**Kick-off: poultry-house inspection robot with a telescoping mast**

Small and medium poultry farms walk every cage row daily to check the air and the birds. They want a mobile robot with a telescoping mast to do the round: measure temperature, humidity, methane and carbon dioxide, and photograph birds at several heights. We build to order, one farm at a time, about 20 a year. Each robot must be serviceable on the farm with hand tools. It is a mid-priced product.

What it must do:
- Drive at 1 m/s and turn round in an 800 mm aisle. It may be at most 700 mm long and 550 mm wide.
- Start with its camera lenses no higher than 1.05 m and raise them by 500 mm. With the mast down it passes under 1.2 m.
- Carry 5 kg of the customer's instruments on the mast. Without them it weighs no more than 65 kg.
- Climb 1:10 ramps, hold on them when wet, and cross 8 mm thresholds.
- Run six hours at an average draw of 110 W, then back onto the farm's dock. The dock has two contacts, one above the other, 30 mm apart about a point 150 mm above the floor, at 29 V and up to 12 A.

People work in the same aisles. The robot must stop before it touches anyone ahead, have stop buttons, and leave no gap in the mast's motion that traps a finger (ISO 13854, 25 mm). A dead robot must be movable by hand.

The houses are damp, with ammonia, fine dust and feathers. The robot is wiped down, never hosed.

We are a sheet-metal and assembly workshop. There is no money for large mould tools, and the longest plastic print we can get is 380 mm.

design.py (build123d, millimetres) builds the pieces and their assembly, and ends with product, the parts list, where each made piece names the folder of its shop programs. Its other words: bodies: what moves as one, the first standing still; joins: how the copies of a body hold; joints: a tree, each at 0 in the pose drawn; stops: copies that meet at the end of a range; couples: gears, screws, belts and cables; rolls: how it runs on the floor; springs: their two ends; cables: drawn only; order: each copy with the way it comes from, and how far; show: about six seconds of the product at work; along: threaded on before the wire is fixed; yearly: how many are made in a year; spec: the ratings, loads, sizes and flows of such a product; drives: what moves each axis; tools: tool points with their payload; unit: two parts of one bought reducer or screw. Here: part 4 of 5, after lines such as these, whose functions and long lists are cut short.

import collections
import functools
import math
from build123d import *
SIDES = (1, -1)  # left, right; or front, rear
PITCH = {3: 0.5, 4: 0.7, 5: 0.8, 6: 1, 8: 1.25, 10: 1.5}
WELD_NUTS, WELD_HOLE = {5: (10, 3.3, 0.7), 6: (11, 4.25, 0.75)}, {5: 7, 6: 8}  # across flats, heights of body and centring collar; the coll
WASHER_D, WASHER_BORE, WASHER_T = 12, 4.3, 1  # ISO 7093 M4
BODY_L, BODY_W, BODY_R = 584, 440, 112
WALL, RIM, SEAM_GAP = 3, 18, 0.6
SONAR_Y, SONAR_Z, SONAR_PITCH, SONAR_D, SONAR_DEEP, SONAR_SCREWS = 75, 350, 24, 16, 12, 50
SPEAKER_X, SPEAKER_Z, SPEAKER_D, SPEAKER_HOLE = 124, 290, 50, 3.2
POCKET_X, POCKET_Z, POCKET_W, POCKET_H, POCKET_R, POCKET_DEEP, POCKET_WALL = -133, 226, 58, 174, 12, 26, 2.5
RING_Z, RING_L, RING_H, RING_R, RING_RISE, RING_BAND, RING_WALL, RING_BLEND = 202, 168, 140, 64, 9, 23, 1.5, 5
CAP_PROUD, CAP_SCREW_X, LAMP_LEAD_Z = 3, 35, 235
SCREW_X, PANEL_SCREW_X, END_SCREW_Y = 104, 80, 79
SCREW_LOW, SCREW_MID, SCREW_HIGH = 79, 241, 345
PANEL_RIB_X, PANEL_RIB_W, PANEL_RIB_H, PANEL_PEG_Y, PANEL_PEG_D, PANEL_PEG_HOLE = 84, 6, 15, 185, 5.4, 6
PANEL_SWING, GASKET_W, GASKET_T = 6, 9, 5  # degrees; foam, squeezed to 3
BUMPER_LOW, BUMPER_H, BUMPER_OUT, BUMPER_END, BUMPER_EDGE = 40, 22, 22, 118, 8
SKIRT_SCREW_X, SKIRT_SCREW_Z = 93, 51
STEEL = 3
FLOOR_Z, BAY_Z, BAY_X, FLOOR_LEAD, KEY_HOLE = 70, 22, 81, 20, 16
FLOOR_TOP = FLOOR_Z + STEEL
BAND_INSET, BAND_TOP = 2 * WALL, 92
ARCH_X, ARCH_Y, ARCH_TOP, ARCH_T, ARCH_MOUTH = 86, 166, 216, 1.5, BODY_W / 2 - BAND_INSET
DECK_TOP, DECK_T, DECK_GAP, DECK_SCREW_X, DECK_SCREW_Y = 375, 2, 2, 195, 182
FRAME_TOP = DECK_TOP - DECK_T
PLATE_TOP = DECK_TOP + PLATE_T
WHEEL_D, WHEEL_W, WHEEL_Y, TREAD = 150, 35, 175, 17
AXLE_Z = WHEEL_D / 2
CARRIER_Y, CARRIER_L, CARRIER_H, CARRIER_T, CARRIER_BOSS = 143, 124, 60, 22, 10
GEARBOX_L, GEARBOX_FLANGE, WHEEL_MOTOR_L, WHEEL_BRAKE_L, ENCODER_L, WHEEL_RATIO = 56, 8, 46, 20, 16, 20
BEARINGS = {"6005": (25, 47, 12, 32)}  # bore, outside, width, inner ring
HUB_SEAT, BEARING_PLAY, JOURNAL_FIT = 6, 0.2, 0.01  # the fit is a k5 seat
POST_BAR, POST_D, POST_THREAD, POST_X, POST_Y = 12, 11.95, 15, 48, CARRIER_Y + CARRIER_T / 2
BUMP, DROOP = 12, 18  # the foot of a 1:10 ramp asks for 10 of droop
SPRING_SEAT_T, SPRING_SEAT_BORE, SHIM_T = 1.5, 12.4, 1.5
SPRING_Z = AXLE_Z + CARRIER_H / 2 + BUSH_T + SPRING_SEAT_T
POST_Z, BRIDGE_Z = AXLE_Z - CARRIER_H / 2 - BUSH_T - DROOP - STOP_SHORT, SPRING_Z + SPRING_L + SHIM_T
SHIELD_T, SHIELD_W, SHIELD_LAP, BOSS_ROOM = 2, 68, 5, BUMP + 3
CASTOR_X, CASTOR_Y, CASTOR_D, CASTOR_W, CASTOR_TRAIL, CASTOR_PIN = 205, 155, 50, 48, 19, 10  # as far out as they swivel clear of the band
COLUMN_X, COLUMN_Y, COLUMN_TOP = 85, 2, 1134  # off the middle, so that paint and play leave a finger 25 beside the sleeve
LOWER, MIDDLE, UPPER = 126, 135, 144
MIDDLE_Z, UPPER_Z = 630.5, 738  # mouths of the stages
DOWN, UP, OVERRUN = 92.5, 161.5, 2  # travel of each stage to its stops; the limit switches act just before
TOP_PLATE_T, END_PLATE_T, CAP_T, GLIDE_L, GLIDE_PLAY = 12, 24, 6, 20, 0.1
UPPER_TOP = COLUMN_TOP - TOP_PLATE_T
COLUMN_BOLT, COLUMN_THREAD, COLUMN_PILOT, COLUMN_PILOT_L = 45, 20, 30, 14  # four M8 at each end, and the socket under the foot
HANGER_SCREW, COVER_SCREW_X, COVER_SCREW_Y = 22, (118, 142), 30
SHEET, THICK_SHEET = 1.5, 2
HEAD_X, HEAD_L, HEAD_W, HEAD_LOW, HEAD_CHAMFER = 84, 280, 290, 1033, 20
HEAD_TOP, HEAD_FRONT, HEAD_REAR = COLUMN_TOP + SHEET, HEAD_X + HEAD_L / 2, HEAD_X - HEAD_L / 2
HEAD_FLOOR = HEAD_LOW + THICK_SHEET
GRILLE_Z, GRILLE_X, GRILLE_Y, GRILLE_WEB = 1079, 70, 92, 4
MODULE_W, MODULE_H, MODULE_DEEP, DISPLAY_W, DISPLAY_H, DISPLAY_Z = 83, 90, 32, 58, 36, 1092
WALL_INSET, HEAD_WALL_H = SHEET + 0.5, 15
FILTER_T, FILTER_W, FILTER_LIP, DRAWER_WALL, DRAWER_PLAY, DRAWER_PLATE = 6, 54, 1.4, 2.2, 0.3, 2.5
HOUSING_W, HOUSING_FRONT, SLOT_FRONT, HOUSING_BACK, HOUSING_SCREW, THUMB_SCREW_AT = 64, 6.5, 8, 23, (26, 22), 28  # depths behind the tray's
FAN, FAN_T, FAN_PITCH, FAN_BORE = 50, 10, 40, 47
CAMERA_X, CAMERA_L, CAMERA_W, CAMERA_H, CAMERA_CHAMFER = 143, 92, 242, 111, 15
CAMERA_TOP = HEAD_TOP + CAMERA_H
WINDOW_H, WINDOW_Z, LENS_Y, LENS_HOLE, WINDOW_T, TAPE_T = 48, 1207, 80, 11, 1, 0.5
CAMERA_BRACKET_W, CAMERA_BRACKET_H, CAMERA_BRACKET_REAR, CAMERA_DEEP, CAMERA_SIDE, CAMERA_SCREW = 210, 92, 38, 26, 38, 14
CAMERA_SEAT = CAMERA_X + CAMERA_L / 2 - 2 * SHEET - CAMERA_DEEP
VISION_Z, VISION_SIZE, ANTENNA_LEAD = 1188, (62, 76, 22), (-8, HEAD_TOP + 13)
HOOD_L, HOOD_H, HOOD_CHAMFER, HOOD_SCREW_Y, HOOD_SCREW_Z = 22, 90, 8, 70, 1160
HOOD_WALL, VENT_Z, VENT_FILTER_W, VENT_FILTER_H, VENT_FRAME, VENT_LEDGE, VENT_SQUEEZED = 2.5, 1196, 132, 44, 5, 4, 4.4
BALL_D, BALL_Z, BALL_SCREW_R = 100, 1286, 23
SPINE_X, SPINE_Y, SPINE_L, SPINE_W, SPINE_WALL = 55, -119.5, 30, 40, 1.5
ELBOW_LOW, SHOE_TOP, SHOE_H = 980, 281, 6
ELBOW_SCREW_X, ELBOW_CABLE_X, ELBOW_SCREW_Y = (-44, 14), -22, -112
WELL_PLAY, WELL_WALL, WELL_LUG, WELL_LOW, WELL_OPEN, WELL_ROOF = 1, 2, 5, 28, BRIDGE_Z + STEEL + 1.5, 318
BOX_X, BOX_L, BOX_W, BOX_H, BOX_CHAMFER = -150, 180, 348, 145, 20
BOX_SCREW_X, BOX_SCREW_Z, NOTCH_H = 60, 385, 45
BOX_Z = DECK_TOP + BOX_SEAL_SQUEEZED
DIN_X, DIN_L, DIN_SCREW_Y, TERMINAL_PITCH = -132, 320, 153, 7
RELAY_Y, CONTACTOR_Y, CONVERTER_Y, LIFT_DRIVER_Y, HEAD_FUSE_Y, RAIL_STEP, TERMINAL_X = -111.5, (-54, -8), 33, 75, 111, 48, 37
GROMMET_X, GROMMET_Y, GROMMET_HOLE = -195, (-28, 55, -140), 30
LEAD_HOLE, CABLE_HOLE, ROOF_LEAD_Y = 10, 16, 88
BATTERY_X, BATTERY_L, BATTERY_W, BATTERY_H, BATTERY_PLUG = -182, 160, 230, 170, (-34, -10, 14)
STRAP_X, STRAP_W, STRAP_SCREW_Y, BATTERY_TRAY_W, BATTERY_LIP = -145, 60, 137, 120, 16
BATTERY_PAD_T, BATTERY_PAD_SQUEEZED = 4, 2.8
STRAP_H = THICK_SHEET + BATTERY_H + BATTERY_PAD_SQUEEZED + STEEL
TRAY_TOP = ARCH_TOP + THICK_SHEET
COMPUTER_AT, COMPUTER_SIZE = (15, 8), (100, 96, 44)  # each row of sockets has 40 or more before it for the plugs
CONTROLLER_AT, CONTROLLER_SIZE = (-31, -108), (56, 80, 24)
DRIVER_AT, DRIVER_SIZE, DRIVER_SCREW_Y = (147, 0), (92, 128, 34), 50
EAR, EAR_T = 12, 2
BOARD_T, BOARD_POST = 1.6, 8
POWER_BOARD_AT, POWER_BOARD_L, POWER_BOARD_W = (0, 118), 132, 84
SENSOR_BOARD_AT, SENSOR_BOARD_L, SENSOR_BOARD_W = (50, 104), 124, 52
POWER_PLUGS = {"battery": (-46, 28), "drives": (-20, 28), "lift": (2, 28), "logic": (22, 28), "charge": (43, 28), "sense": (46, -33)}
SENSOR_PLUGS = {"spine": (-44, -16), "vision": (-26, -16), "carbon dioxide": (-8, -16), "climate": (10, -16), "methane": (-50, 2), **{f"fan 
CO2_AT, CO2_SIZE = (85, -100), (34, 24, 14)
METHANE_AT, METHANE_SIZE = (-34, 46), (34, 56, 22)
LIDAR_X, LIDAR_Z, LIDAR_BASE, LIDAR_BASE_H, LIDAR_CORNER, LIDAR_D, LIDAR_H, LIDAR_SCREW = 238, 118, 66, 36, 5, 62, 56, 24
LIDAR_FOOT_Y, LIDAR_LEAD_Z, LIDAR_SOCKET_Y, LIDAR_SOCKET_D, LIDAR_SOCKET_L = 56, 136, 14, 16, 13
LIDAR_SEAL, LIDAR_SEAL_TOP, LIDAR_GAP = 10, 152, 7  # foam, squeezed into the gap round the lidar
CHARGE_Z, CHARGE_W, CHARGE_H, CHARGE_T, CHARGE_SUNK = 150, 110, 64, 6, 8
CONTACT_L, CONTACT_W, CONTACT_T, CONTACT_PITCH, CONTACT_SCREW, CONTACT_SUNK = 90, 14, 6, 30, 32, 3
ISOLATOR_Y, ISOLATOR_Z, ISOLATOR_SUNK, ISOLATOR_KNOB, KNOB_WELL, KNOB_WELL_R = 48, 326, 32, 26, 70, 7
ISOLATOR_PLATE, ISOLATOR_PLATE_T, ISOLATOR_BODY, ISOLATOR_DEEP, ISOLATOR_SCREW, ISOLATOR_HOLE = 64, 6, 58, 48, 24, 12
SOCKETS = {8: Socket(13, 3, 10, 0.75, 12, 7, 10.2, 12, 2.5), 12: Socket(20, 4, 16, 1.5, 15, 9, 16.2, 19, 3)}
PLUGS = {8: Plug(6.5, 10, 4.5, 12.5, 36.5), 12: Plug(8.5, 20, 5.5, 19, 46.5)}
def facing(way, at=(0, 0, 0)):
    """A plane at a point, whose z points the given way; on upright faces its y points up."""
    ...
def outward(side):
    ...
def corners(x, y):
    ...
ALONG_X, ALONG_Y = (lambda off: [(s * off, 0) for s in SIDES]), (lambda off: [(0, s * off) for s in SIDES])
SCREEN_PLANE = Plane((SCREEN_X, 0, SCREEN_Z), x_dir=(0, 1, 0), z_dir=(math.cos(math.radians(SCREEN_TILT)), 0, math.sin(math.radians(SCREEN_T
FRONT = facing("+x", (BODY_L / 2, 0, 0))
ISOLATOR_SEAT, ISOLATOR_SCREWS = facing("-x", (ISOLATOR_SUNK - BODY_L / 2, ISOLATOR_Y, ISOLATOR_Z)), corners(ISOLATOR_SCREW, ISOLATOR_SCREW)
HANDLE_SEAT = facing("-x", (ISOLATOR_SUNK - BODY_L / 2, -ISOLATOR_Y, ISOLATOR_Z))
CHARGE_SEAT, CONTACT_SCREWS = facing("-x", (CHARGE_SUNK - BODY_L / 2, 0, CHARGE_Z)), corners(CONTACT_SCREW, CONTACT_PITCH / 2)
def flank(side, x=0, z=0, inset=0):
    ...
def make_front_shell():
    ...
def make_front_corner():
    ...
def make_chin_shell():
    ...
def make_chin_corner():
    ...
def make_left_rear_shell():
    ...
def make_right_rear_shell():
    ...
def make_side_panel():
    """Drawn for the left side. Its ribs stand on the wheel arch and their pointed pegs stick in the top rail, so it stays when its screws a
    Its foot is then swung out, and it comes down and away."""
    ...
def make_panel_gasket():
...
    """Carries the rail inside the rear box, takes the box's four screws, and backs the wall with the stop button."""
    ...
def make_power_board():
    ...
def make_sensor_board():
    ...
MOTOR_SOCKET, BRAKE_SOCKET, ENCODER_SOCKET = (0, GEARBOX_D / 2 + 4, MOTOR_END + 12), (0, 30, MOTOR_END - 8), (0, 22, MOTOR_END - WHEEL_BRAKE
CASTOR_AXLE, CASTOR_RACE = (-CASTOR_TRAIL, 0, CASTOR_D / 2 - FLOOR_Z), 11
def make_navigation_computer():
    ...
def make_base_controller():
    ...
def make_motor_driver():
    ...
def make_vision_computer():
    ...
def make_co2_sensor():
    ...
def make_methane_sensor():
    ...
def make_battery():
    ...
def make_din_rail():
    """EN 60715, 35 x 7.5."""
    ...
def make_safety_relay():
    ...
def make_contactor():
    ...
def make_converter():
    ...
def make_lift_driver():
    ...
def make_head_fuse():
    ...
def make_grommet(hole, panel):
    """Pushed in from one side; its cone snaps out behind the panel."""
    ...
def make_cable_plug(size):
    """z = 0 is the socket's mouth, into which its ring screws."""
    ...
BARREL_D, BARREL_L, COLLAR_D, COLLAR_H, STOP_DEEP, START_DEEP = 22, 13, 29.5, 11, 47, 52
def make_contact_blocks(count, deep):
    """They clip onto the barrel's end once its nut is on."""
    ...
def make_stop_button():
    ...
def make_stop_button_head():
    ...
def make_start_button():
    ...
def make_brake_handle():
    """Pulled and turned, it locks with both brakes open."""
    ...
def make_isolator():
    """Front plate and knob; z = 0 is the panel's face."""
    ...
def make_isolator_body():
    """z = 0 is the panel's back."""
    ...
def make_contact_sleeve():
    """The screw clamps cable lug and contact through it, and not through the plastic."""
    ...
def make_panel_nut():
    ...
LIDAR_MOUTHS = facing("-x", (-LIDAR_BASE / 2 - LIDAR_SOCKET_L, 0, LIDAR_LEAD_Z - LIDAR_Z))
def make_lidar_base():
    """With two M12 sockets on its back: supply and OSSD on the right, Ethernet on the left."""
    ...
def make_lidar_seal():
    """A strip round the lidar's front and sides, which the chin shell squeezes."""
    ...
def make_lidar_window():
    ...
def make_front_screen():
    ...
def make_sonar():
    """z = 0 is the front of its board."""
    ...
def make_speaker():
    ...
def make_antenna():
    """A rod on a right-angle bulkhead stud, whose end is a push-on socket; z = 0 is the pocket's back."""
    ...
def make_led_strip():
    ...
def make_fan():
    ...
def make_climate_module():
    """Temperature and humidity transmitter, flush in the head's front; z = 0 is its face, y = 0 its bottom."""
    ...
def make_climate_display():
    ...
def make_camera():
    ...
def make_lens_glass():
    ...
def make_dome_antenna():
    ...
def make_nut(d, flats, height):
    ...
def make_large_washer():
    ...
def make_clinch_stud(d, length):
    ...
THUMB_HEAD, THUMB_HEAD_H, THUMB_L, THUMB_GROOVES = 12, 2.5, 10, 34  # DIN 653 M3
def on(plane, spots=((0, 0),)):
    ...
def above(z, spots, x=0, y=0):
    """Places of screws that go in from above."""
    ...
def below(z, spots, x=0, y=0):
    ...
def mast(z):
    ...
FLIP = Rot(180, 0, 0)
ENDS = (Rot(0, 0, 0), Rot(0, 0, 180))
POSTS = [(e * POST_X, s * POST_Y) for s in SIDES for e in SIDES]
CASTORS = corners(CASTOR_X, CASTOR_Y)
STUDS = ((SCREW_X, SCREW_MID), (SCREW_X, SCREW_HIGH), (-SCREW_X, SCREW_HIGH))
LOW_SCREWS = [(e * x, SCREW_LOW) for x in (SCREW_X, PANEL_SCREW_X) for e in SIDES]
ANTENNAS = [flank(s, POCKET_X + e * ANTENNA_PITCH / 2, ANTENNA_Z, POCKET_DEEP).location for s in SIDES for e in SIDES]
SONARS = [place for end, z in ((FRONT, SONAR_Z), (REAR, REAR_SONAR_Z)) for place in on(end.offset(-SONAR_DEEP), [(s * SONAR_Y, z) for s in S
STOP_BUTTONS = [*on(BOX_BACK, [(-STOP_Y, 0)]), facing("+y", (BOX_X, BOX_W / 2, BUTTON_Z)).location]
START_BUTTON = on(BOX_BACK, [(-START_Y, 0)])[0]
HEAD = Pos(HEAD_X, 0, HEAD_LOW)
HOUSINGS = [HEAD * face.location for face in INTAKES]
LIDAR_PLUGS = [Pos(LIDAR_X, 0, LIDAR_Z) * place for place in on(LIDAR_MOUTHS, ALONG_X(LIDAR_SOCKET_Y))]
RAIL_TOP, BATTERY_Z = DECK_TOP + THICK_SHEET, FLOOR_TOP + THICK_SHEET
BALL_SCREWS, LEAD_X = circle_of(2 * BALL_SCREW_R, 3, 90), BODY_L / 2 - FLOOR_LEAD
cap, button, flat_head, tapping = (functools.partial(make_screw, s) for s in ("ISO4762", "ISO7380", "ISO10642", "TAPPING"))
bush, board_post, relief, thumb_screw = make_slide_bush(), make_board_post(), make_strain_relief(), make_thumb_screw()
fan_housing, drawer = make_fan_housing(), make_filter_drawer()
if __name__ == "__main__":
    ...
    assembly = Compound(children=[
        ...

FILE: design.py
        *[place * tapping(3.5, 19) for place in below(FRAME_TOP, DUCT_SCREWS)],  # Duct screw
        make_cable_well(),  # Cable well-1
        make_well_cover(),  # Well cover-1
        *[place * tapping(2.9, 9.5) for place in on(HATCH_SEAT.offset(WELL_WALL), HATCH_SCREWS)],  # Well cover screw

        mast(PLATE_TOP) * make_lower_tube(),  # Lower tube-1
        mast(MIDDLE_Z) * make_middle_tube(),  # Middle tube-1
        mast(UPPER_Z) * make_upper_tube(),  # Upper tube-1
        *[place * cap(8, 25) for place in below(FRAME_TOP - STEEL, COLUMN_BOLTS, COLUMN_X, COLUMN_Y)],  # Column screw
        mast(UPPER_TOP) * make_top_plate(),  # Top plate-1
        *[place * flat_head(8, 25) for place in above(COLUMN_TOP, COLUMN_BOLTS, COLUMN_X, COLUMN_Y)],  # Top plate screw

        HEAD * make_head_tray(),  # Head tray-1
        *[mast(HEAD_FLOOR) * end * Pos(UPPER / 2, 0) * make_head_hanger() for end in ENDS],  # Head hanger

        *[mast(0) * place * button(5, 12) for way in ("+x", "-x") for place in on(tube_face(UPPER + 2 * THICK_SHEET, way, COLUMN_TOP - TOP_PLATE_T / 2), ALONG_X(HANGER_SCREW))],  # Hanger screw
        make_spine_elbow(),  # Spine elbow-1
        Pos(SPINE_X, SPINE_Y, SHOE_TOP) * make_spine_tube(),  # Spine tube-1
        make_spine_shoe(),  # Spine shoe-1
        *[Pos(x, ELBOW_SCREW_Y, HEAD_FLOOR) * tapping(3.5, 13) for x in ELBOW_SCREW_X],  # Elbow screw
        *[place * relief for place in (Pos(ELBOW_CABLE_X, SPINE_Y, HEAD_FLOOR), Pos(SPINE_X, SPINE_Y, SHOE_TOP - SHOE_H) * FLIP, Pos(SPINE_X, LOOP_Y, WELL_ROOF + WELL_WALL))],  # Strain relief
        *[housing * fan_housing for housing in HOUSINGS],  # Fan housing
        *[housing * Pos(0, 0, -HOUSING_BACK - FAN_T) * make_fan() for housing in HOUSINGS],  # Fan
        *[housing * place * tapping(2.9, 16) for housing in HOUSINGS for place in below(-HOUSING_BACK - FAN_T, FAN_SCREWS)],  # Fan screw
        *[housing * place * tapping(2.9, 9.5) for housing in HOUSINGS for place in on(HOUSING_UNDER.offset(THICK_SHEET), HOUSING_SCREWS)],  # Housing screw
        *[housing * drawer for housing in HOUSINGS],  # Filter drawer
        *[housing * DRAWER_FACE.offset(-FILTER_T).location * make_air_filter() for housing in HOUSINGS],  # Air filter
        *[housing * on(HOUSING_UNDER.offset(THICK_SHEET + DRAWER_PLATE), THUMB_SCREW)[0] * thumb_screw for housing in HOUSINGS],  # Thumb screw
        *[place * board_post for place in above(HEAD_LOW, SENSOR_BOARD_POSTS) + above(ARCH_TOP, POWER_BOARD_POSTS)],  # Board post
        Pos(*SENSOR_BOARD_AT, HEAD_FLOOR + BOARD_POST) * make_sensor_board(),  # Sensor board-1
        *[place * button(3, 6) for z, spots in ((HEAD_FLOOR, SENSOR_BOARD_POSTS), (TRAY_TOP, POWER_BOARD_POSTS)) for place in above(z + BOARD_POST + BOARD_T, spots)],  # Board screw
        Pos(*CO2_AT, HEAD_FLOOR) * make_co2_sensor(),  # Carbon dioxide sensor-1
        Pos(*METHANE_AT, HEAD_FLOOR) * make_methane_sensor(),  # Methane sensor-1
        facing("+x", (HEAD_FRONT, 0, HEAD_LOW)).location * make_climate_module(),  # Climate module-1
        facing("+x", (HEAD_FRONT, 0, DISPLAY_Z)).location * make_climate_display(),  # Climate display-1
        *[place * make_clinch_stud(3, 10) for place in above(HEAD_LOW, HEAD_STUDS)],  # Sensor stud
        *[place * make_nut(3, 5.5, 4) for place in above(HEAD_FLOOR + EAR_T, HEAD_STUDS)],  # Sensor nut
        HEAD * make_head_cover(),  # Head cover-1
        Pos(CAMERA_X, 0, HEAD_TOP) * make_camera_bracket(),  # Camera bracket-1
        *[place * button(5, 12) for place in above(HEAD_TOP + THICK_SHEET, COVER_SCREWS, COLUMN_X, COLUMN_Y)],  # Cover screw
        *[place * button(5, 12) for place in above(HEAD_TOP, INSTRUMENT_SCREWS, COLUMN_X, COLUMN_Y)],  # Instrument screw
        Pos(CAMERA_X, ROOF_LEAD_Y, HEAD_TOP + THICK_SHEET) * make_grommet(CABLE_HOLE, THICK_SHEET + SHEET),  # Roof grommet-1
        facing("+x", (CAMERA_SEAT, *ANTENNA_LEAD)).location * make_grommet(LEAD_HOLE, THICK_SHEET),  # Bracket grommet-1
        *[facing("+x", (CAMERA_SEAT, s * LENS_Y, WINDOW_Z)).location * make_camera() for s in SIDES],  # Camera
        *[facing("-x", (CAMERA_SEAT - THICK_SHEET, y, z)).location * button(3, 6) for y, z in CAMERA_SCREWS],  # Camera screw
        Pos(CAMERA_SEAT, 0, VISION_Z) * Rot(0, 90, 0) * make_vision_computer(),  # Vision computer-1
        *[facing("+x", (CAMERA_SEAT + EAR_T, y, z)).location * button(3, 6) for y, z in VISION_SCREWS],  # Vision screw
        Pos(CAMERA_X, 0, HEAD_TOP) * make_camera_box(),  # Camera box-1
        facing("+x", (CAMERA_X + CAMERA_L / 2, 0, WINDOW_Z)).location * make_window_tape(),  # Window tape-1
        facing("+x", (CAMERA_X + CAMERA_L / 2 + TAPE_T, 0, WINDOW_Z)).location * make_camera_window(),  # Camera window-1
        *[facing("+x", (CAMERA_X + CAMERA_L / 2 + TAPE_T, s * LENS_Y, WINDOW_Z)).location * make_lens_glass() for s in SIDES],  # Lens glass
        facing("-x", (CAMERA_X - CAMERA_L / 2, 0, VENT_Z)).location * make_vent_filter(),  # Vent filter-1
        Pos(CAMERA_X - CAMERA_L / 2, 0, HEAD_TOP) * make_camera_hood(),  # Camera hood-1
        *[facing("-x", (CAMERA_X - CAMERA_L / 2 - HOOD_L, s * HOOD_SCREW_Y, HOOD_SCREW_Z)).location * button(4, 30) for s in SIDES],  # Hood screw
        Pos(CAMERA_X, 0, CAMERA_TOP) * make_dome_antenna(),  # Dome antenna-1
        Pos(CAMERA_X, 0, CAMERA_TOP - SHEET) * FLIP * make_nut(12, 18, 6),  # Dome antenna nut-1
        Pos(CAMERA_X, 0, BALL_Z) * make_ball(),  # Ball-1
        *[place * tapping(2.9, 9.5) for place in below(CAMERA_TOP - SHEET, BALL_SCREWS, CAMERA_X)],  # Radome screw

        Pos(BATTERY_X, 0, BATTERY_Z) * make_battery(),  # Battery-1
        Pos(STRAP_X, 0, FLOOR_TOP + STRAP_H - STEEL - BATTERY_PAD_T) * make_battery_pad(),  # Battery pad-1
        Pos(STRAP_X, 0, FLOOR_TOP) * make_battery_strap(),  # Battery strap-1
        *[place * button(6, 12) for place in above(FLOOR_TOP + STEEL, STRAP_SCREWS)],  # Strap screw
        Pos(*DRIVER_AT, FLOOR_TOP) * make_motor_driver(),  # Motor driver-1
        *[place * button(4, 10) for place in below(FLOOR_Z, DRIVER_SCREWS)],  # Driver screw
        Pos(0, 0, ARCH_TOP) * make_electronics_tray(),  # Electronics tray-1
        *[place * button(5, 10) for place in above(TRAY_TOP, TRAY_SCREWS)],  # Tray screw
        Pos(*COMPUTER_AT, TRAY_TOP) * make_navigation_computer(),  # Navigation computer-1
        Pos(*CONTROLLER_AT, TRAY_TOP) * make_base_controller(),  # Base controller-1
        *[place * button(3, 6) for place in above(TRAY_TOP + EAR_T, TRAY_UNIT_SCREWS)],  # Unit screw
        Pos(*POWER_BOARD_AT, TRAY_TOP + BOARD_POST) * make_power_board(),  # Power board-1
        Pos(LIDAR_X, 0, FLOOR_TOP) * make_lidar_bracket(),  # Lidar bracket-1
        Pos(LIDAR_X, 0, LIDAR_Z) * make_lidar_base(),  # Lidar base-1
        Pos(LIDAR_X, 0, LIDAR_Z) * make_lidar_window(),  # Lidar window-1
        Pos(LIDAR_X, 0, LIDAR_SEAL_TOP) * make_lidar_seal(),  # Lidar seal-1
        LIDAR_PLUGS[0] * make_cable_plug(12),  # Lidar supply plug-1
        LIDAR_PLUGS[1] * make_cable_plug(12),  # Lidar network plug-1
        *[place * button(4, 8) for place in below(LIDAR_Z - THICK_SHEET, corners(LIDAR_SCREW, LIDAR_SCREW), LIDAR_X) + above(FLOOR_TOP + THICK_SHEET, LIDAR_FEET)],  # Lidar screw

        Pos(BOX_X, 0, DECK_TOP) * make_box_tray(),  # Box tray-1
        *[place * button(4, 6) for place in above(RAIL_TOP, BOX_TRAY_SCREWS) + above(RAIL_TOP + 1, ALONG_Y(DIN_SCREW_Y), DIN_X)],  # Box tray screw
        Pos(DIN_X, 0, RAIL_TOP) * make_din_rail(),  # Mounting rail-1
        Pos(DIN_X, RELAY_Y, RAIL_TOP) * make_safety_relay(),  # Safety relay-1
        *[Pos(DIN_X, y, RAIL_TOP) * make_contactor() for y in CONTACTOR_Y],  # Contactor
        Pos(DIN_X, CONVERTER_Y, RAIL_TOP) * make_converter(),  # Converter-1
        Pos(DIN_X, LIFT_DRIVER_Y, RAIL_TOP) * make_lift_driver(),  # Lift driver-1
        Pos(DIN_X, HEAD_FUSE_Y, RAIL_TOP) * make_head_fuse(),  # Head fuse-1
        Pos(BOX_X, 0, DECK_TOP) * make_box_seal(),  # Box seal-1
        Pos(BOX_X, 0, BOX_Z) * make_rear_box(),  # Rear box-1
        facing("-x", (BOX_X + BOX_L / 2 - SHEET, SPINE_Y, BOX_Z)).location * make_notch_seal(),  # Notch seal-1
        *[place * button(3, 6) for s in SIDES for place in on(facing(outward(s), (BOX_X, s * BOX_W / 2, BOX_SCREW_Z)), ALONG_X(BOX_SCREW_X))],  # Rear box screw
        *[place * make_stop_button() for place in STOP_BUTTONS],  # Stop button
        *[place * make_stop_button_head() for place in STOP_BUTTONS],  # Stop button head
        *[place * make_contact_blocks(2, STOP_DEEP) for place in STOP_BUTTONS],  # Stop button contacts
        START_BUTTON * make_start_button(),  # Start button-1
        START_BUTTON * make_contact_blocks(1, START_DEEP),  # Start button contacts-1
        HANDLE_SEAT.location * make_brake_handle(),  # Brake handle-1
        HANDLE_SEAT.location * make_contact_blocks(3, STOP_DEEP),  # Brake handle body-1
        *[place * FLIP * make_panel_nut() for place in (*(p * Pos(0, 0, -SHEET) for p in (*STOP_BUTTONS, START_BUTTON)), HANDLE_SEAT.offset(-THICK_SHEET).location)],  # Panel nut

        *[flank(s, inset=BAND_INSET).location * make_skirt() for s in SIDES],  # Skirt
        *[place * button(4, 6) for s in SIDES for place in on(flank(s, 0, SKIRT_SCREW_Z, BAND_INSET - STEEL), ALONG_X(SKIRT_SCREW_X))],  # Skirt screw
        *[end * make_bumper_rail() for end in ENDS],  # Bumper rail
        *[end * place * flat_head(3, 6) for end in ENDS for face, spots in bumper_screws(BAND_INSET - STEEL) for place in on(face, spots)],  # Bumper screw
        *[end * make_bumper_edge() for end in ENDS],  # Bumper edge
        *[end * make_side_panel() for end in ENDS],  # Side panel
        *[flank(s, inset=WALL + GASKET_T).location * make_panel_gasket() for s in SIDES],  # Panel gasket
        *[flank(s, 0, RING_Z).location * make_led_strip() for s in SIDES],  # Ring lamp
        *[flank(s, 0, RING_Z).location * make_light_ring() for s in SIDES],  # Light ring
        *[flank(s, 0, RING_Z).location * make_ring_cap() for s in SIDES],  # Ring cap
        *[place * FLIP * tapping(2.9, 9.5) for s in SIDES for place in on(flank(s, 0, RING_Z, WALL), ALONG_X(CAP_SCREW_X))],  # Ring cap screw
        make_chin_shell(),  # Chin shell-1
        make_chin_corner(),  # Chin corner-1
        make_front_shell(),  # Front shell-1
        make_front_corner(),  # Front corner-1
        SCREEN_PLANE.offset(-WALL - TAPE_T).location * make_screen_tape(),  # Screen tape-1
        SCREEN_PLANE.location * make_front_screen(),  # Front screen-1
        *[place * make_sonar() for place in SONARS],  # Sonar
        *[sonar * place * tapping(2.9, 9.5) for sonar in SONARS for place in below(-BOARD_T, ALONG_X(SONAR_SCREWS / 2))],  # Sonar screw
        flank(-1, SPEAKER_X, SPEAKER_Z, WALL).location * make_speaker(),  # Speaker-1
        make_left_rear_shell(),  # Left rear shell-1
        make_right_rear_shell(),  # Right rear shell-1
        *[flank(s, POCKET_X, POCKET_Z, WALL).location * make_antenna_pocket() for s in SIDES],  # Antenna pocket
        *[place * make_antenna() for place in ANTENNAS],  # Antenna
        *[place * Pos(0, 0, -POCKET_WALL) * FLIP * make_nut(6, 10, 3) for place in ANTENNAS],  # Antenna nut
        CHARGE_SEAT.location * make_charge_block(),  # Charge block-1
        *[place * make_charge_contact() for place in on(CHARGE_SEAT.offset(CHARGE_T - CONTACT_SUNK), ALONG_Y(CONTACT_PITCH / 2))],  # Charge contact
        *[place * make_contact_sleeve() for place in on(CHARGE_SEAT.offset(-WALL), CONTACT_SCREWS)],  # Contact sleeve
        *[place * FLIP * make_large_washer() for place in on(CHARGE_SEAT.offset(-WALL), CONTACT_SCREWS)],  # Large washer
        *[place * FLIP * cap(4, 12) for place in on(CHARGE_SEAT.offset(-WALL - WASHER_T), CONTACT_SCREWS)],  # Contact screw
        ISOLATOR_SEAT.location * make_isolator(),  # Isolator-1
        ISOLATOR_SEAT.offset(-THICK_SHEET).location * make_isolator_body(),  # Isolator body-1
        *[place * button(4, 12) for place in on(ISOLATOR_SEAT.offset(ISOLATOR_PLATE_T / 2), ISOLATOR_SCREWS)],  # Isolator screw
        *[flank(s, x, z).location * button(4, 10) for s in SIDES for x, z in (*STUDS, *LOW_SCREWS)],  # Side screw
        *[end * place * button(4, 10) for end in ENDS for place in on(FRONT, [(s * END_SCREW_Y, SCREW_LOW) for s in SIDES])],  # End screw
    ])


# ---------------------------------------------------------------- words for the product

WHITE, DARK, SILVER = "#f3f3f1 paint", "#4a4c52 paint", "#e9e9ea paint"
MILD, BAR, FOLDED, EXTRUDED, STAINLESS = "mild steel S235", "aluminium 6061-T6", "aluminium 5052-H32", "aluminium 6063-T6", "stainless steel 303"
UPWARD, DOWNWARD, AHEAD, BEHIND, LEFT, RIGHT = [0, 0, 1], [0, 0, -1], [1, 0, 0], [-1, 0, 0], [0, 1, 0], [0, -1, 0]
HANDS = (("left", 1, 1), ("right", 2, -1))  # name, copy, side
RAIL_UNITS = ("Safety relay-1", "Contactor-1", "Contactor-2", "Converter-1", "Lift driver-1", "Head fuse-1")
CASTOR_NAMES = ("front left", "front right", "rear left", "rear right")

WHEEL_DRIVE = "planetary gearbox 20:1 with brushless motor 24 V 100 W 3000 rpm, Hall sensors, spring-applied brake 0.25 N m with release lever, encoder 1000 lines"
COLUMN = "three-stage lifting column, a lead screw actuator with DC motor 24 V 5 A, 500 N, stroke 500, 562 long when lowered, 21 mm/s, with brake, encoder, limit switches and wipers"
BRAKE_HANDLE = "locking pull handle for a 22 mm hole, with two Bowden cables and a 24 V monitor switch"
CASTOR = "twin-wheel castor 50, M10 x 16, 40 kg, with swivel race"
STOP_BUTTON = "emergency stop switch 24 V for a 22 mm hole, latching mushroom, two NC contacts"
START_SWITCH = "push button 22 mm, 24 V, momentary, flush, 1 NO"
ISOLATOR = "isolating cam switch 32 A, four poles, two in series for each of two circuits, four M4 on a 48 square"
LIDAR = "safety lidar 270 degrees, 24 V 4 W, two OSSD outputs, switched fields to 3 m, Ethernet, two M12 sockets"
CLIMATE = "temperature and humidity transmitter with display, 12 V 1 W, RS485"
DOCK_POLES, SIGNAL_POLES = "L-coded, 4 poles, 63 V 16 A", "A-coded, 4 poles, 30 V 3 A"


def made(material, finish, *names, **more):
    return {name: {"folder": name.lower().replace(" ", "_"), "material": material, "finish": finish, **more} for name in names}


def unit(name, material, finish, grams, **more):
    return {"bought": name, "material": material, "finish": finish, "grams": grams, **more}


def standard(name, *names, **more):
    return {piece: {"bought": name, **more} for piece in names}


def locked(name, *names):
    """The robot shakes all day in damp and ammonia, so its machine screws are stainless, and bought with a locking patch."""
    return standard(f"{name} stainless A2 with nylon patch", *names, finish="stainless steel")


def thread(male, d, start, end, pitch=None):
    return {"male": male, "d": d, "pitch": pitch or PITCH[d], "from": list(start), "to": list(end)}


def tapped_in(d, spots, start, end):
    return [thread(False, d, (*spot, start), (*spot, end)) for spot in spots]


def socket_pieces(piece, size, poles, grams, nut_grams):
    s = SOCKETS[size]
    threads = [thread(True, s.thread, (0, 0, 0), (0, 0, -s.tail), s.pitch), thread(False, size, (0, 0, s.face), (0, 0, s.face - s.deep), 1)]
    return {piece: unit(f"M{size} panel socket, {poles}", "brass, nickel plated", "nickel", grams, threads=threads),
            f"{piece} nut": unit(f"panel nut M{s.thread} x {s.pitch}", "brass, nickel plated", "nickel", nut_grams, threads=[thread(False, s.thread, (0, 0, 0), (0, 0, s.nut_h), s.pitch)])}


def plug_piece(size, poles, grams):
    return unit(f"straight M{size} cable plug, {poles}", "PA66 and brass", "black plastic", grams, threads=[thread(True, size, (0, 0, 0), (0, 0, -PLUGS[size].reach), 1)])


def each(name, last, first=1):
    return [f"{name}-{k}" for k in range(first, last + 1)]


def share(k, *names, count=1):
    """The copies that belong to the k-th of several like groups."""
    return [copy for name in names for copy in each(name, k * count, (k - 1) * count + 1)]


def put(way, travel, *copies):
    return {"put": list(copies), "from": way, "travel": travel}


def reach(way, travel, aside, far, *copies):
    """For what goes into the frame sideways before its last move."""
    return {"put": list(copies), "path": [[travel * v for v in way], [far * v for v in aside]]}


def group(name, first, *steps):
    return {"group": name, "steps": [{"put": first if isinstance(first, list) else [first]}, *steps]}


def drive_steps(name, k, side):
    """A drive and its suspension are built on their plate on the bench, and go in from the side on four screws; the wheel follows."""
    out, inward = [0, side, 0], [0, -side, 0]
    bushes, posts, bearings = share(k, "Slide bush", count=4), share(k, "Suspension post", count=2), (2 * k, 2 * k - 1)
    screws = share(k, "Post screw", count=4)
    return [
        group(f"{name} seal", f"Seal cap-{k}", put(out, 10, f"Hub seal-{k}")),
        group(f"{name} hub", f"Hub-{k}", put(inward, 40, f"@{name} seal"), *(put(inward, 30, f"Hub bearing inner-{n}", f"Hub bearing outer-{n}") for n in bearings),
              put(inward, 5, f"Hub circlip-{k}")),
        group(f"{name} motor", share(k, "Wheel gearbox", "Gearbox shaft", "Wheel motor stator", "Wheel motor rotor", "Wheel brake", "Wheel encoder"), put([-side, 0, 0], 6, f"Wheel key-{k}")),
        group(f"{name} wheel", f"Wheel rim-{k}", put(out, WHEEL_W + 2, f"Tyre-{k}")),
        group(f"{name} drive", f"Carrier-{k}", put(UPWARD, 14, *bushes[::2]), put(DOWNWARD, 14, *bushes[1::2]), put(out, 12, f"Dust shield-{k}"), put(UPWARD, 85, *posts),
              put(DOWNWARD, 6, *share(k, "Stop ring", count=2)), put(UPWARD, 70, *share(k, "Spring seat", count=2)),
              put(UPWARD, 56, *share(k, "Stop tube", count=2)), put(UPWARD, 68, *share(k, "Suspension spring", count=2)), put(UPWARD, 6, *share(k, "Spring shim", count=2)),
              put(UPWARD, 10, f"Spring bridge-{k}"), put(UPWARD, 18, *screws[::2]), reach(DOWNWARD, BOSS_ROOM - 1, out, 36, f"Drive plate-{k}"), put(DOWNWARD, 18, *screws[1::2]),
              put(out, 12, *share(k, "Bridge screw", count=2)), put(out, 32, f"@{name} hub"), put(out, 14, *share(k, "Seal cap screw", count=4)),
              put(inward, 32, f"@{name} motor"), put(inward, 18, *share(k, "Gearbox screw", count=4))),
        put(out, 215, f"@{name} drive"), put(out, 12, *share(k, "Drive plate screw", count=4)),
        put(out, 42, f"@{name} wheel"), put(out, 18, *share(k, "Wheel screw", count=4)), put(out, 10, f"Hub plug-{k}")]


def panel_steps(name, k, side):
    out, inward = [0, side, 0], [0, -side, 0]
    swing = {"at": [0, side * PANEL_PEG_Y, FRAME_TOP - STEEL / 2], "axis": [side, 0, 0], "angle": PANEL_SWING}
    return [group(f"{name} panel", f"Side panel-{k}", put(inward, 8, f"Panel gasket-{k}"), put(out, 5, f"Ring lamp-{k}"), put(out, 10, f"Light ring-{k}"),
                  put(out, 12, f"Ring cap-{k}"), put(inward, 12, *share(k, "Ring cap screw", count=2))),
            {**reach(DOWNWARD, 6, out, 45, f"@{name} panel"), "turn": swing}, put(out, 12, *share(k, "Side screw", count=7)[5:])]


def intake_steps(k, out):
    inward = [-v for v in out]
    return [group(f"fan {k}", f"Fan housing-{k}", put(inward, 10, f"Fan-{k}"), put(inward, 18, *share(k, "Fan screw", count=2))),
            group(f"filter {k}", f"Filter drawer-{k}", put(out, 8, f"Air filter-{k}"))]


def cable(d, colour, *path, body="base"):
    """A lead along straight runs, bent round at each corner. A corner that names a body starts the part that this body carries."""
    points, carriers = [Vector(*p[:3]) for p in path], []
    for p in path:
        body = p[3] if len(p) > 3 else body
        carriers.append(body)
    ways = [(b - a).normalized() for a, b in zip(points, points[1:])]
    wish = [0, *(5 * d * math.tan(math.radians(a.get_angle(b)) / 2) for a, b in zip(ways, ways[1:])), 0]
    room = [min(1, ((b - a).length - 0.5) / (u + v)) if u + v else 1 for a, b, u, v in zip(points, points[1:], wish, wish[1:])]
    through = [(carriers[0], points[0], ways[0])]
    for k in range(1, len(points) - 1):
        leg = wish[k] * min(room[k - 1], room[k])
        through += [(carriers[k], points[k] - ways[k - 1] * leg, ways[k - 1]), (carriers[k], points[k] + ways[k] * leg, ways[k])][:2 if leg > 0.5 else 1]
    through.append((carriers[-1], points[-1], ways[-1]))
    return {"d": d, "finish": f"{colour} rubber", "through": [[name, [round(v, 2) for v in at], [round(v, 3) for v in way]] for name, at, way in through]}


def drop(foot, height, dx=0):
    """A lead's last run, straight down to a plug or terminal."""
    return (foot[0] + dx, foot[1], height), (foot[0] + dx, foot[1], foot[2])


def rise(foot, height, dx=0):
    return drop(foot, height, dx)[::-1]


def power_plug(name):
    return POWER_BOARD_AT[0] + POWER_PLUGS[name][0], POWER_BOARD_AT[1] + POWER_PLUGS[name][1], TRAY_TOP + BOARD_POST + BOARD_T


def sensor_plug(name):
    return SENSOR_BOARD_AT[0] + SENSOR_PLUGS[name][0], SENSOR_BOARD_AT[1] + SENSOR_PLUGS[name][1], HEAD_FLOOR + BOARD_POST + BOARD_T


def terminal(end, y):
    """On a rail unit's front (1) or rear (-1) step."""
    return DIN_X + end * TERMINAL_X, y, RAIL_TOP + RAIL_STEP


def relay(end, k):
    """The k-th terminal from the middle of the safety relay's front (1) or rear (-1) step."""
    return terminal(end, RELAY_Y + k * TERMINAL_PITCH)


def lead_out(place, start, run, aside=0):
    """A lead's first run, along the axis of a plug or socket."""
    return [tuple((place * Pos(aside, 0, z)).position) for z in (start, start + run)]


def through_deck(k, dx, dy, low, high):
    return (GROMMET_X + dx, GROMMET_Y[k] + dy, low), (GROMMET_X + dx, GROMMET_Y[k] + dy, high)


def isolator(side, pole, run):
    """A lead's first run, out of the isolator's left (1) or right (-1) side, from the dock's (1) or the pack's (-1) terminal."""
    x, y, z = SWITCH_X + THICK_SHEET + (28 if pole > 0 else 41), ISOLATOR_Y + side * (ISOLATOR_BODY / 2 - 4), ISOLATOR_Z - pole * ISOLATOR_BODY / 4
    return (x, y, z), (x, y + side * run, z)


def to_wheel(name, side, spot, y, height):
    """A lead's last runs to a brake or an encoder: down before the battery, and across the bay in a free span that follows the suspension."""
    x, across, z = -91 - 4 * side, side * (CARRIER_Y + spot[2]), AXLE_Z + spot[1]
    return (x, y, height), (x, y, z), (-50, across, z, f"{name} carrier"), (-10, across, z)


def socket(at, size, base, end, dy, height=None, run=22):
    """A lead's last runs into a cased unit: down from a height, if one is given, and level into the socket."""
    x, y, z = at[0] + end * (size[0] / 2 - 2), at[1] + dy, base + size[2] / 2
    return (*([(x + end * run, y, height)] if height else []), (x + end * run, y, z), (x, y, z))


computer = functools.partial(socket, COMPUTER_AT, COMPUTER_SIZE, TRAY_TOP)
controller = functools.partial(socket, CONTROLLER_AT, CONTROLLER_SIZE, TRAY_TOP)
driver = functools.partial(socket, DRIVER_AT, DRIVER_SIZE, FLOOR_TOP)
head_cable = functools.partial(cable, body="upper stage")
BATTERY_SOCKET = (BATTERY_X + BATTERY_PLUG[0], BATTERY_PLUG[1], BATTERY_Z + BATTERY_H + BATTERY_PLUG[2])
BUMPER_Z, FAN_TOP, FAN_INSET = BUMPER_LOW + BUMPER_H / 2, GRILLE_Z + FAN / 2, WALL_INSET + HOUSING_BACK + FAN_T / 2
LUG_X, HANDLE_X, SONAR_X = CHARGE_SEAT.origin.X + WALL + WASHER_T + 2, HANDLE_SEAT.origin.X + STOP_DEEP, BODY_L / 2 - SONAR_DEEP - BOARD_T
VISION_X, VISION_END = CAMERA_SEAT + VISION_SIZE[2] / 2, VISION_SIZE[0] / 2 - 2


product = {
    "name": "Poultry-house inspection robot with a telescoping mast",
    "yearly": 20,
    "pieces": {
        **made(MILD, DARK, "Floor", "Band", "Upright", "Top rail", "Lifting lug", "Wheel arch", "Column seat", "Shell stud", "Battery tray", "Deck", "Switch panel", "Skirt", "Lidar bracket"),
        **made(MILD, "zinc steel", "Battery strap", "Drive plate", "Spring bridge"),
        **made("PA12", WHITE, "Front shell", "Front corner", "Chin shell", "Chin corner", "Left rear shell", "Right rear shell", "Side panel", "Ring cap", "Ball", "Camera hood"),
        **made("PA12", SILVER, "Spine elbow", "Deck duct"),
        **made("PA12", DARK, "Antenna pocket", "Charge block"),
        **made("PA12", "white plastic", "Spine shoe", "Cable well", "Well cover", "Fan housing", "Filter drawer"),
        **made("resin", "#55b4e6 plastic", "Light ring"),
        **made(FOLDED, WHITE, "Head cover", "Camera box", "Rear box", "Head tray", "Head hanger"),
        **made(FOLDED, "aluminium", "Camera bracket", "Box tray", "Electronics tray", "Bumper rail"),
        **made(EXTRUDED, "#e9e9ea anodised aluminium", "Spine tube"),
        **made(BAR, "#c9cacd paint", "Column plate"),
        **made(BAR, "aluminium", "Top plate", "Carrier", "Seal cap", "Wheel rim"),
        **made(STAINLESS, "stainless steel", "Suspension post", "Hub"),
        **made("stainless steel 304", "stainless steel", "Suspension spring", "Spring seat", "Spring shim"),
        **made("rubber NR", "black rubber", "Tyre", "Stop ring"),
        "Stop tube": unit("polyurethane tube 17 x 11.8, 95 Shore A, cut 53 long", "polyurethane rubber", "black rubber", 7.5),
        **made("PC", "#343436 plastic", "Camera window", "Dust shield"),
        **made("foam", "black foam", "Window tape", "Screen tape", "Battery pad", "Panel gasket", "Switch gasket", "Notch seal", "Air filter", "Vent filter"),
        **made("copper", "nickel", "Charge contact"),
        **made("FR4", "green plastic", "Power board", "Sensor board"),

        "Wheel gearbox": unit(WHEEL_DRIVE, "steel and aluminium", "steel", 720),
        "Gearbox shaft": unit(WHEEL_DRIVE, "steel C45", "steel", 100),
        "Wheel motor stator": unit(WHEEL_DRIVE, "steel and copper", "black paint", 430),
        "Wheel motor rotor": unit(WHEEL_DRIVE, "steel and magnets", "steel", 170),
        "Wheel brake": unit(WHEEL_DRIVE, "steel and copper", "zinc steel", 200),
        "Wheel encoder": unit(WHEEL_DRIVE, "PA6", "black plastic", 30),
        "Wheel key": unit("parallel key DIN6885 A 5 x 5 x 20, steel C45", "steel C45", "bright steel", 3.7),
        "Slide bush": unit("flanged plain bush 12 x 14 x 12, flange 20, plastic", "filled pa6 with solid lubricant", "dark grey plastic", 0.9),

        "Hub seal": unit("rotary shaft seal 30 x 42 x 7, type A, nbr", "rubber", "black rubber", 11),
        "Hub plug": unit("hole plug for a 20 mm hole", "LDPE", "light grey plastic", 1.5),
        "Hub circlip": unit("shaft circlip DIN 471 25 x 1.2, groove 23.9 x 1.3", "spring steel", "blackened spring steel", 1.8),
        **standard("BEARING 6005", "Hub bearing inner", "Hub bearing outer"),
        "Castor stem": unit(CASTOR, "zinc steel", "zinc steel", 60, threads=[thread(True, CASTOR_PIN, (0, 0, 0), (0, 0, 16))]),
        "Castor fork": unit(CASTOR, "PA6", "dark grey plastic", 30),
        "Castor wheels": unit(CASTOR, "polyurethane on PA6", "#e07a2c plastic", 60),
        "Lower tube": unit(COLUMN, "aluminium", "#e9e9ea anodised aluminium", 4650, threads=tapped_in(8, COLUMN_BOLTS, 0, END_PLATE_T)),
        "Middle tube": unit(COLUMN, "aluminium", "#e9e9ea anodised aluminium", 2300),
        "Upper tube": unit(COLUMN, "aluminium", "#e9e9ea anodised aluminium", 2300, threads=tapped_in(8, COLUMN_BOLTS, UPPER_TOP - UPPER_Z, UPPER_TOP - UPPER_Z - COLUMN_THREAD)),

        "Battery": unit("lithium iron phosphate battery 25.6 V 30 Ah with protection board and thermistor", "cells in a steel case", "black paint", 7500),
        "Motor driver": unit("dual brushless motor driver 24 V, 2 x 15 A, separate logic supply, enable, Hall and encoder inputs, CAN", "aluminium", "black paint", 420,
                             threads=tapped_in(4, ALONG_Y(DRIVER_SCREW_Y), 0, 9)),
        "Navigation computer": unit("navigation computer 12 V 15 W", "aluminium", "dark grey paint", 520),
        "Base controller": unit("robot controller with inertial sensor, 12 V 2 W, CAN and RS485", "ABS", "grey plastic", 95),
        "Vision computer": unit("vision computer module 12 V 7 W", "aluminium", "black paint", 140),
        "Camera": unit("USB camera module with lens, 5 V 1 W", "aluminium", "black paint", 35, threads=tapped_in(3, [(e * CAMERA_SCREW, e * CAMERA_SCREW) for e in SIDES], 0, 6)),
        "Lidar base": unit(LIDAR, "aluminium", "#b9babd paint", 200, threads=[*tapped_in(4, corners(LIDAR_SCREW, LIDAR_SCREW), 0, 8),
                           *(thread(False, 12, *lead_out(mouth, 0, -SOCKETS[12].deep), 1) for mouth in on(LIDAR_MOUTHS, ALONG_X(LIDAR_SOCKET_Y)))]),
        "Lidar window": unit(LIDAR, "PC", "#c8401c plastic", 90),
        "Lidar supply plug": plug_piece(12, "A-coded, 8 poles, 30 V 2 A", 23),
        "Lidar network plug": plug_piece(12, "D-coded, 4 poles, Ethernet", 23),
        "Dock plug": plug_piece(12, DOCK_POLES, 24),
        "Signal plug": plug_piece(8, SIGNAL_POLES, 6),
        **socket_pieces("Dock socket", 12, DOCK_POLES, 21, 2.8),
        **socket_pieces("Signal socket", 8, SIGNAL_POLES, 6.3, 1),
        "Lens glass": unit("optical glass window 15 x 1, anti-reflection coated", "glass", "clear", 0.44),
        "Front screen": unit("touch screen module 4.3 inch, 5 V 1.5 W", "glass", "#62b6e4 plastic", 85),
        "Sonar": unit("ultrasonic range module, 5 V, RS485", "FR4 and aluminium", "aluminium", 12),
        "Speaker": unit("speaker 50 mm, 8 ohm 3 W", "steel and paper", "black paint", 32),
        "Antenna": unit("rod antenna 2.4 and 5 GHz with bulkhead stud and MCX socket", "TPE", "#3a3a3c plastic", 28, threads=[thread(True, 6, (0, 0, 0), (0, 0, -8))]),
        "Dome antenna": unit("stud-mount antenna, 4G and Wi-Fi", "ABS", "black plastic", 45, threads=[thread(True, 12, (0, 0, 0), (0, 0, -11), 1.75)]),
        "Ring lamp": unit("blue LED ring 12 V 1.5 W, self-adhesive", "foam tape and polyimide", "white plastic", 10),
        "Fan": unit("fan 50 x 10, 12 V 0.9 W", "PBT", "black plastic", 18),
        "Carbon dioxide sensor": unit("infrared carbon dioxide sensor module, 5 V 0.2 W", "ABS", "grey plastic", 12),
        "Methane sensor": unit("laser methane sensor module, resolution 1 ppm, 5 V 0.6 W", "ABS", "grey plastic", 60),
        "Climate module": unit(CLIMATE, "ABS", "#f3f3f1 plastic", 130),
        "Climate display": unit(CLIMATE, "glass", "#a9a4f2 plastic", 12),
        "Bumper edge": unit("rubber safety edge with switching strip, two channels", "rubber EPDM", "#4d4d50 rubber", 330),
        "Mounting rail": unit("top-hat rail EN 60715 35 x 7.5, 320 long", "zinc steel", "zinc steel", 105),
        "Safety relay": unit("programmable two-channel safety relay 24 V, with OSSD and edge inputs, two supplied encoder inputs with repeat outputs, four two-pole safe outputs of 2 A, CAN, rail clip",
                             "PA6", "yellow plastic", 400),
        "Contactor": unit("contactor 24 V DC coil, 25 A, rail clip", "PA6", "grey plastic", 240),
        "Converter": unit("DC converter 24 V to 12 V 100 W, rail clip", "aluminium", "grey paint", 380),
        "Lift driver": unit("DC motor driver 24 V 10 A with separate logic supply, brake output, encoder and limit inputs, CAN, rail clip", "PA6", "green plastic", 130),
        "Head fuse": unit("terminal block with a 3 A fuse and three feed-through poles, rail clip", "PA6", "grey plastic", 45),
        "Stop button": unit(STOP_BUTTON, "PA6", "yellow plastic", 14, threads=[thread(True, BARREL_D, (0, 0, -0.5), (0, 0, -BARREL_L), 1.5)]),
        "Stop button head": unit(STOP_BUTTON, "PA6", "red plastic", 14),
        "Stop button contacts": unit(STOP_BUTTON, "PA6", "grey plastic", 28),
        "Start button contacts": unit(START_SWITCH, "PA6", "grey plastic", 19),
        "Start button": unit(START_SWITCH, "PA6", "green plastic", 15, threads=[thread(True, BARREL_D, (0, 0, -0.5), (0, 0, -BARREL_L), 1.5)]),
        "Isolator": unit(ISOLATOR, "PA6", "dark grey plastic", 36),
        "Isolator body": unit(ISOLATOR, "PA6", "black plastic", 165, threads=tapped_in(4, ISOLATOR_SCREWS, 0, -12)),
        "Brake handle": unit(BRAKE_HANDLE, "PA6", "black plastic", 30, threads=[thread(True, BARREL_D, (0, 0, -0.5), (0, 0, -BARREL_L), 1.5)]),
        "Brake handle body": unit(BRAKE_HANDLE, "PA6", "grey plastic", 110),
        "Deck seal": unit("self-adhesive closed-cell EPDM foam strip 3 x 3", "foam", "#4a4c52 foam", 3),
        "Box seal": unit("self-adhesive closed-cell EPDM foam strip 4 x 2", "foam", "#4a4c52 foam", 1.5),
        "Lidar seal": unit("self-adhesive closed-cell EPDM foam strip 10 x 10", "foam", "#8f9199 foam", 4),
        "Strain relief": unit("snap-in strain relief for a 10 x 9 hole and a 5 mm cable", "PA6", "black plastic", 0.95),
        "Panel nut": unit("ring nut M22 x 1.5", "PA6", "grey plastic", 2, threads=[thread(False, BARREL_D, (0, 0, 0), (0, 0, 6), 1.5)]),
        **{f"{name} grommet": unit(f"push-in rubber grommet for a {hole} mm hole and a {panel} mm panel", "rubber", "black rubber", grams) for name, hole, panel, grams in (
            ("Deck", GROMMET_HOLE, DECK_T, 2), ("Floor", LEAD_HOLE, STEEL, 0.4), ("Roof", CABLE_HOLE, THICK_SHEET + SHEET, 1), ("Bracket", LEAD_HOLE, THICK_SHEET, 0.3))},
        "Floor plug": unit(f"push-in blind rubber grommet for a {KEY_HOLE} mm hole and a {STEEL} mm panel", "rubber", "black rubber", 1.1),

        "Thumb screw": unit("knurled thumb screw DIN 653 M3 x 10, stainless", "stainless steel", "stainless steel", 2.6, threads=[thread(True, 3, (0, 0, 0), (0, 0, -THUMB_L))]),
        "Contact sleeve": unit("round spacer M4 x 6, bore 4.3, outside 8, brass", "brass", "brass", 1.8),
        "Large washer": unit("large or penny washer ISO7093 M4, 12 x 1, zinc steel", "mild steel", "zinc steel", 0.77),
        **{f"{name} nut": unit(f"hexagon weld nut DIN 929 M{d}, plain steel", "mild steel", DARK, grams, threads=tapped_in(d, [(0, 0)], -WELD_NUTS[d][2], WELD_NUTS[d][1]))
           for name, d, grams in (("Deck", 5, 2), ("Arch", 5, 2), ("Strap", 6, 3))},
        **standard("ISO7040 M10", "Castor nut"),
        **standard("ISO4035 M6", "Antenna nut"),
        **standard("ISO4035 M12", "Dome antenna nut"),
        **standard("ISO10511 M3", "Sensor nut"),
        **standard("CLINCH M3", "Small clinch nut"),
        **standard("CLINCH M4", "Large clinch nut"),
        **standard("STANDOFF M3x10", "Board post"),
        **standard("STUD M3x10", "Sensor stud"),
        **locked("ISO4762 M4x12", "Seal cap screw", "Contact screw"),
        **locked("ISO4762 M5x16", "Gearbox screw"),
        **locked("ISO4762 M8x25", "Column screw"),
        **locked("ISO7380 M3x6", "Board screw", "Camera screw", "Vision screw", "Unit screw", "Rear box screw"),
        **locked("ISO7380 M4x6", "Box tray screw", "Skirt screw"),
        **locked("ISO7380 M4x8", "Lidar screw"),
        **locked("ISO7380 M4x10", "Driver screw", "Side screw", "End screw"),
        **locked("ISO7380 M4x12", "Isolator screw"),
        **locked("ISO7380 M4x30", "Hood screw"),
        **locked("ISO7380 M5x10", "Deck screw", "Bridge screw", "Drive plate screw", "Tray screw"),
        **locked("ISO7380 M5x12", "Hanger screw", "Cover screw", "Instrument screw"),
        **locked("ISO7380 M5x16", "Wheel screw"),
        **locked("ISO7380 M6x12", "Strap screw"),
        **locked("ISO7380 M6x16", "Post screw"),
        **locked("ISO10642 M3x6", "Bumper screw"),
        **locked("ISO10642 M8x25", "Top plate screw"),
        **standard("TAPPING 2.9x9.5", "Radome screw", "Ring cap screw", "Sonar screw", "Housing screw", "Well cover screw"),
        **standard("TAPPING 2.9x16", "Fan screw"),
        **standard("TAPPING 3.5x13", "Elbow screw"),
        **standard("TAPPING 3.5x19", "Duct screw"),
    },
    "bodies": {
        "base": ["Floor-1"],
        **{f"{name} carrier": [*share(k, "Carrier", "Wheel gearbox", "Wheel motor stator", "Wheel brake", "Wheel encoder", "Seal cap", "Hub seal", "Dust shield"),
                               *share(k, "Hub bearing outer", "Spring seat", count=2), *share(k, "Slide bush", "Gearbox screw", "Seal cap screw", count=4)] for name, k, _ in HANDS},
        **{f"{name} wheel": [*share(k, "Hub", "Gearbox shaft", "Wheel key", "Hub circlip", "Wheel rim", "Tyre", "Hub plug"),
                             *share(k, "Hub bearing inner", count=2), *share(k, "Wheel screw", count=4)] for name, k, _ in HANDS},
        **{f"{name} rotor": [f"Wheel motor rotor-{k}"] for name, k, _ in HANDS},
        **{f"{name} fork": [f"Castor fork-{k}"] for k, name in enumerate(CASTOR_NAMES, 1)},
        **{f"{name} castor": [f"Castor wheels-{k}"] for k, name in enumerate(CASTOR_NAMES, 1)},
        "middle stage": ["Middle tube-1"],
        "upper stage": [*share(1, "Upper tube", "Top plate", "Head tray", "Spine elbow", "Spine tube", "Spine shoe", "Sensor board",
                               "Carbon dioxide sensor", "Methane sensor", "Climate module", "Climate display", "Head cover", "Camera bracket", "Vision computer", "Camera box", "Camera window",
                               "Camera hood", "Dome antenna", "Dome antenna nut", "Ball", "Window tape", "Vent filter", "Roof grommet", "Bracket grommet"),
                        *share(1, "Strain relief", "Head hanger", "Elbow screw", "Camera", "Lens glass", "Vision screw", "Hood screw", count=2),
                        *share(1, "Top plate screw", "Hanger screw", "Fan housing", "Fan", "Filter drawer", "Air filter", "Thumb screw", "Board post", "Board screw",
                               "Sensor stud", "Sensor nut", "Cover screw", "Instrument screw", "Camera screw", count=4),
                        *share(1, "Fan screw", "Housing screw", count=8), *each("Radome screw", 3), *each("Sensor stud", 6, 5), *each("Sensor nut", 6, 5), *each("Large clinch nut", 8, 7), *each("Small clinch nut", 14, 9)],
    },
    "joins": [
        *[["Floor-1", copy, "weld"] for copy in (*each("Band", 2), *each("Upright", 4), *each("Wheel arch", 2), "Battery tray-1", *each("Strap nut", 2))],
        *[[f"Wheel arch-{k}", copy, "weld"] for k in (1, 2) for copy in (*each("Band", 2), *share(k, "Arch nut", count=6))],
        *[[f"Top rail-{k}", f"Deck nut-{k + n}", "weld"] for k in (1, 2) for n in (0, 2)],
        *[[f"Top rail-{k}", f"Upright-{k + n}", "weld"] for k in (1, 2) for n in (0, 2)],
        *[[f"Top rail-{k}", lug, "weld"] for k in (1, 2) for lug in share(k, "Lifting lug", count=2)],
        ["Deck-1", "Switch panel-1", "weld"],
        *[["Column seat-1", rail, "weld"] for rail in each("Top rail", 2)],
        *[[stud, f"Upright-{k}", "weld"] for stud, k in zip(each("Shell stud", 6), (1, 1, 3, 2, 2, 4))],
        *[["Head tray-1", hanger, "weld"] for hanger in each("Head hanger", 2)],
        *[[f"Carrier-{k}", bush, "press"] for k in (1, 2) for bush in share(k, "Slide bush", count=4)],
        *[[f"Hub-{k}", ring, "press"] for k in (1, 2) for ring in share(k, "Hub bearing inner", count=2)],
        *[[f"{a}-{k}", f"{b}-{k}", how] for k in (1, 2) for a, b, how in (
            ("Seal cap", "Hub seal", "press"), ("Tyre", "Wheel rim", "overmould"), ("Wheel rim", "Hub plug", "snap"), ("Bumper edge", "Bumper rail", "glue"),
            ("Ring lamp", "Side panel", "glue"), ("Panel gasket", "Side panel", "glue"), ("Dust shield", "Carrier", "glue"), ("Hub circlip", "Hub", "snap"))],
        *[[f"{sheet}-1", grommet, "snap"] for sheet, grommets in (
            ("Deck", each("Deck grommet", 3)), ("Floor", each("Floor grommet", 2) + each("Floor plug", 2)), ("Head tray", ["Strain relief-1"]),
            ("Spine shoe", ["Strain relief-2"]), ("Well cover", ["Strain relief-3"]), ("Head cover", ["Roof grommet-1"]), ("Camera bracket", ["Bracket grommet-1"])) for grommet in grommets],
        *[[f"{sheet}-1", insert, "press"] for sheet, inserts in (
            ("Deck", each("Large clinch nut", 4)), ("Box tray", each("Large clinch nut", 6, 5) + each("Small clinch nut", 8, 5)),
            ("Camera bracket", each("Large clinch nut", 8, 7) + each("Small clinch nut", 10, 9)), ("Electronics tray", each("Small clinch nut", 4) + each("Board post", 8, 5)),
            ("Head tray", each("Board post", 4) + each("Small clinch nut", 14, 11) + each("Sensor stud", 6))) for insert in inserts],
        *[[f"{stop}-{k}", f"Suspension post-{k}", "press"] for stop in ("Stop tube", "Stop ring") for k in range(1, 5)],
        *[["Mounting rail-1", copy, "clamp"] for copy in RAIL_UNITS],
        *[[f"{a}-1", f"{b}-1", "glue"] for a, b in (
            ("Front shell", "Front corner"), ("Chin shell", "Chin corner"), ("Left rear shell", "Right rear shell"), ("Front shell", "Speaker"),
            ("Front shell", "Screen tape"), ("Screen tape", "Front screen"), ("Battery strap", "Battery pad"),
            ("Left rear shell", "Antenna pocket"), ("Spine tube", "Spine elbow"), ("Spine tube", "Spine shoe"), ("Deck", "Deck seal"),
            ("Camera box", "Window tape"), ("Window tape", "Camera window"), ("Deck", "Box seal"), ("Rear box", "Notch seal"), ("Lidar base", "Lidar seal"))],
        *[[f"{a}-1", copy, "glue"] for a, b in (("Window tape", "Lens glass"), ("Switch panel", "Switch gasket")) for copy in each(b, 2)],
        ["Right rear shell-1", "Antenna pocket-2", "glue"],
    ],
    "joints": [
        *[joint for name, _, s in HANDS for joint in (
            {"name": f"{name} suspension", "type": "slide", "on": "base", "moves": f"{name} carrier", "at": [0, s * POST_Y, AXLE_Z], "axis": UPWARD, "range": [-DROOP, BUMP]},
            {"name": f"{name} wheel", "type": "hinge", "on": f"{name} carrier", "moves": f"{name} wheel", "at": [0, s * (CARRIER_Y + HUB_SEAT + BEARINGS["6005"][2]), AXLE_Z], "axis": LEFT},
            {"name": f"{name} rotor", "type": "hinge", "on": f"{name} carrier", "moves": f"{name} rotor", "at": [0, s * (CARRIER_Y + MOTOR_SOCKET[2]), AXLE_Z], "axis": LEFT})],
        *[joint for name, (x, y) in zip(CASTOR_NAMES, CASTORS) for joint in (
            {"name": f"{name} swivel", "type": "hinge", "on": "base", "moves": f"{name} fork", "at": [x, y, FLOOR_Z - CASTOR_RACE], "axis": UPWARD},
            {"name": f"{name} castor", "type": "hinge", "on": f"{name} fork", "moves": f"{name} castor", "at": [x - CASTOR_TRAIL, y, CASTOR_D / 2], "axis": LEFT})],
        # The column's limit switches stop its motor 2 mm before each end of a stage, which leaves the head 500 mm.
        {"name": "lift", "type": "slide", "on": "base", "moves": "middle stage", "at": [COLUMN_X, COLUMN_Y, MIDDLE_Z + GLIDE_L + UP], "axis": UPWARD, "range": [-DOWN, UP]},
        {"name": "upper lift", "type": "slide", "on": "middle stage", "moves": "upper stage", "at": [COLUMN_X, COLUMN_Y, UPPER_Z + GLIDE_L + UP], "axis": UPWARD, "range": [-DOWN, UP]},
    ],
    "stops": [
        *[stop for name, k, _ in HANDS for stop in (
            {"joint": f"{name} suspension", "at": BUMP, "between": [f"Spring seat-{2 * k}", f"Stop tube-{2 * k}"]},
            {"joint": f"{name} suspension", "at": -DROOP, "between": [f"Slide bush-{4 * k}", f"Stop ring-{2 * k}"]})],
        *[{"joint": joint, "at": end, "between": pair} for joint, pair in (("lift", ["Middle tube-1", "Lower tube-1"]), ("upper lift", ["Upper tube-1", "Middle tube-1"])) for end in (UP, -DOWN)],
    ],
    "couples": [
        *[{"follows": f"{name} rotor", "drive": f"{name} wheel", "ratio": WHEEL_RATIO, "between": share(k, "Wheel motor rotor", "Gearbox shaft"), "unit": True} for name, k, _ in HANDS],
        {"follows": "upper lift", "drive": "lift", "ratio": 1, "between": ["Upper tube-1", "Middle tube-1"], "unit": True},
    ],
    "springs": [{"copy": f"Suspension spring-{k}", "from": ["left carrier" if y > 0 else "right carrier", [x, y, SPRING_Z]], "to": ["base", [x, y, BRIDGE_Z - SHIM_T]]} for k, (x, y) in enumerate(POSTS, 1)],
    "rolls": {"along": AHEAD, "wheels": [*([f"{name} wheel", f"Tyre-{k}"] for name, k, _ in HANDS), *([f"{name} castor", f"Castor wheels-{k}"] for k, name in enumerate(CASTOR_NAMES, 1))]},
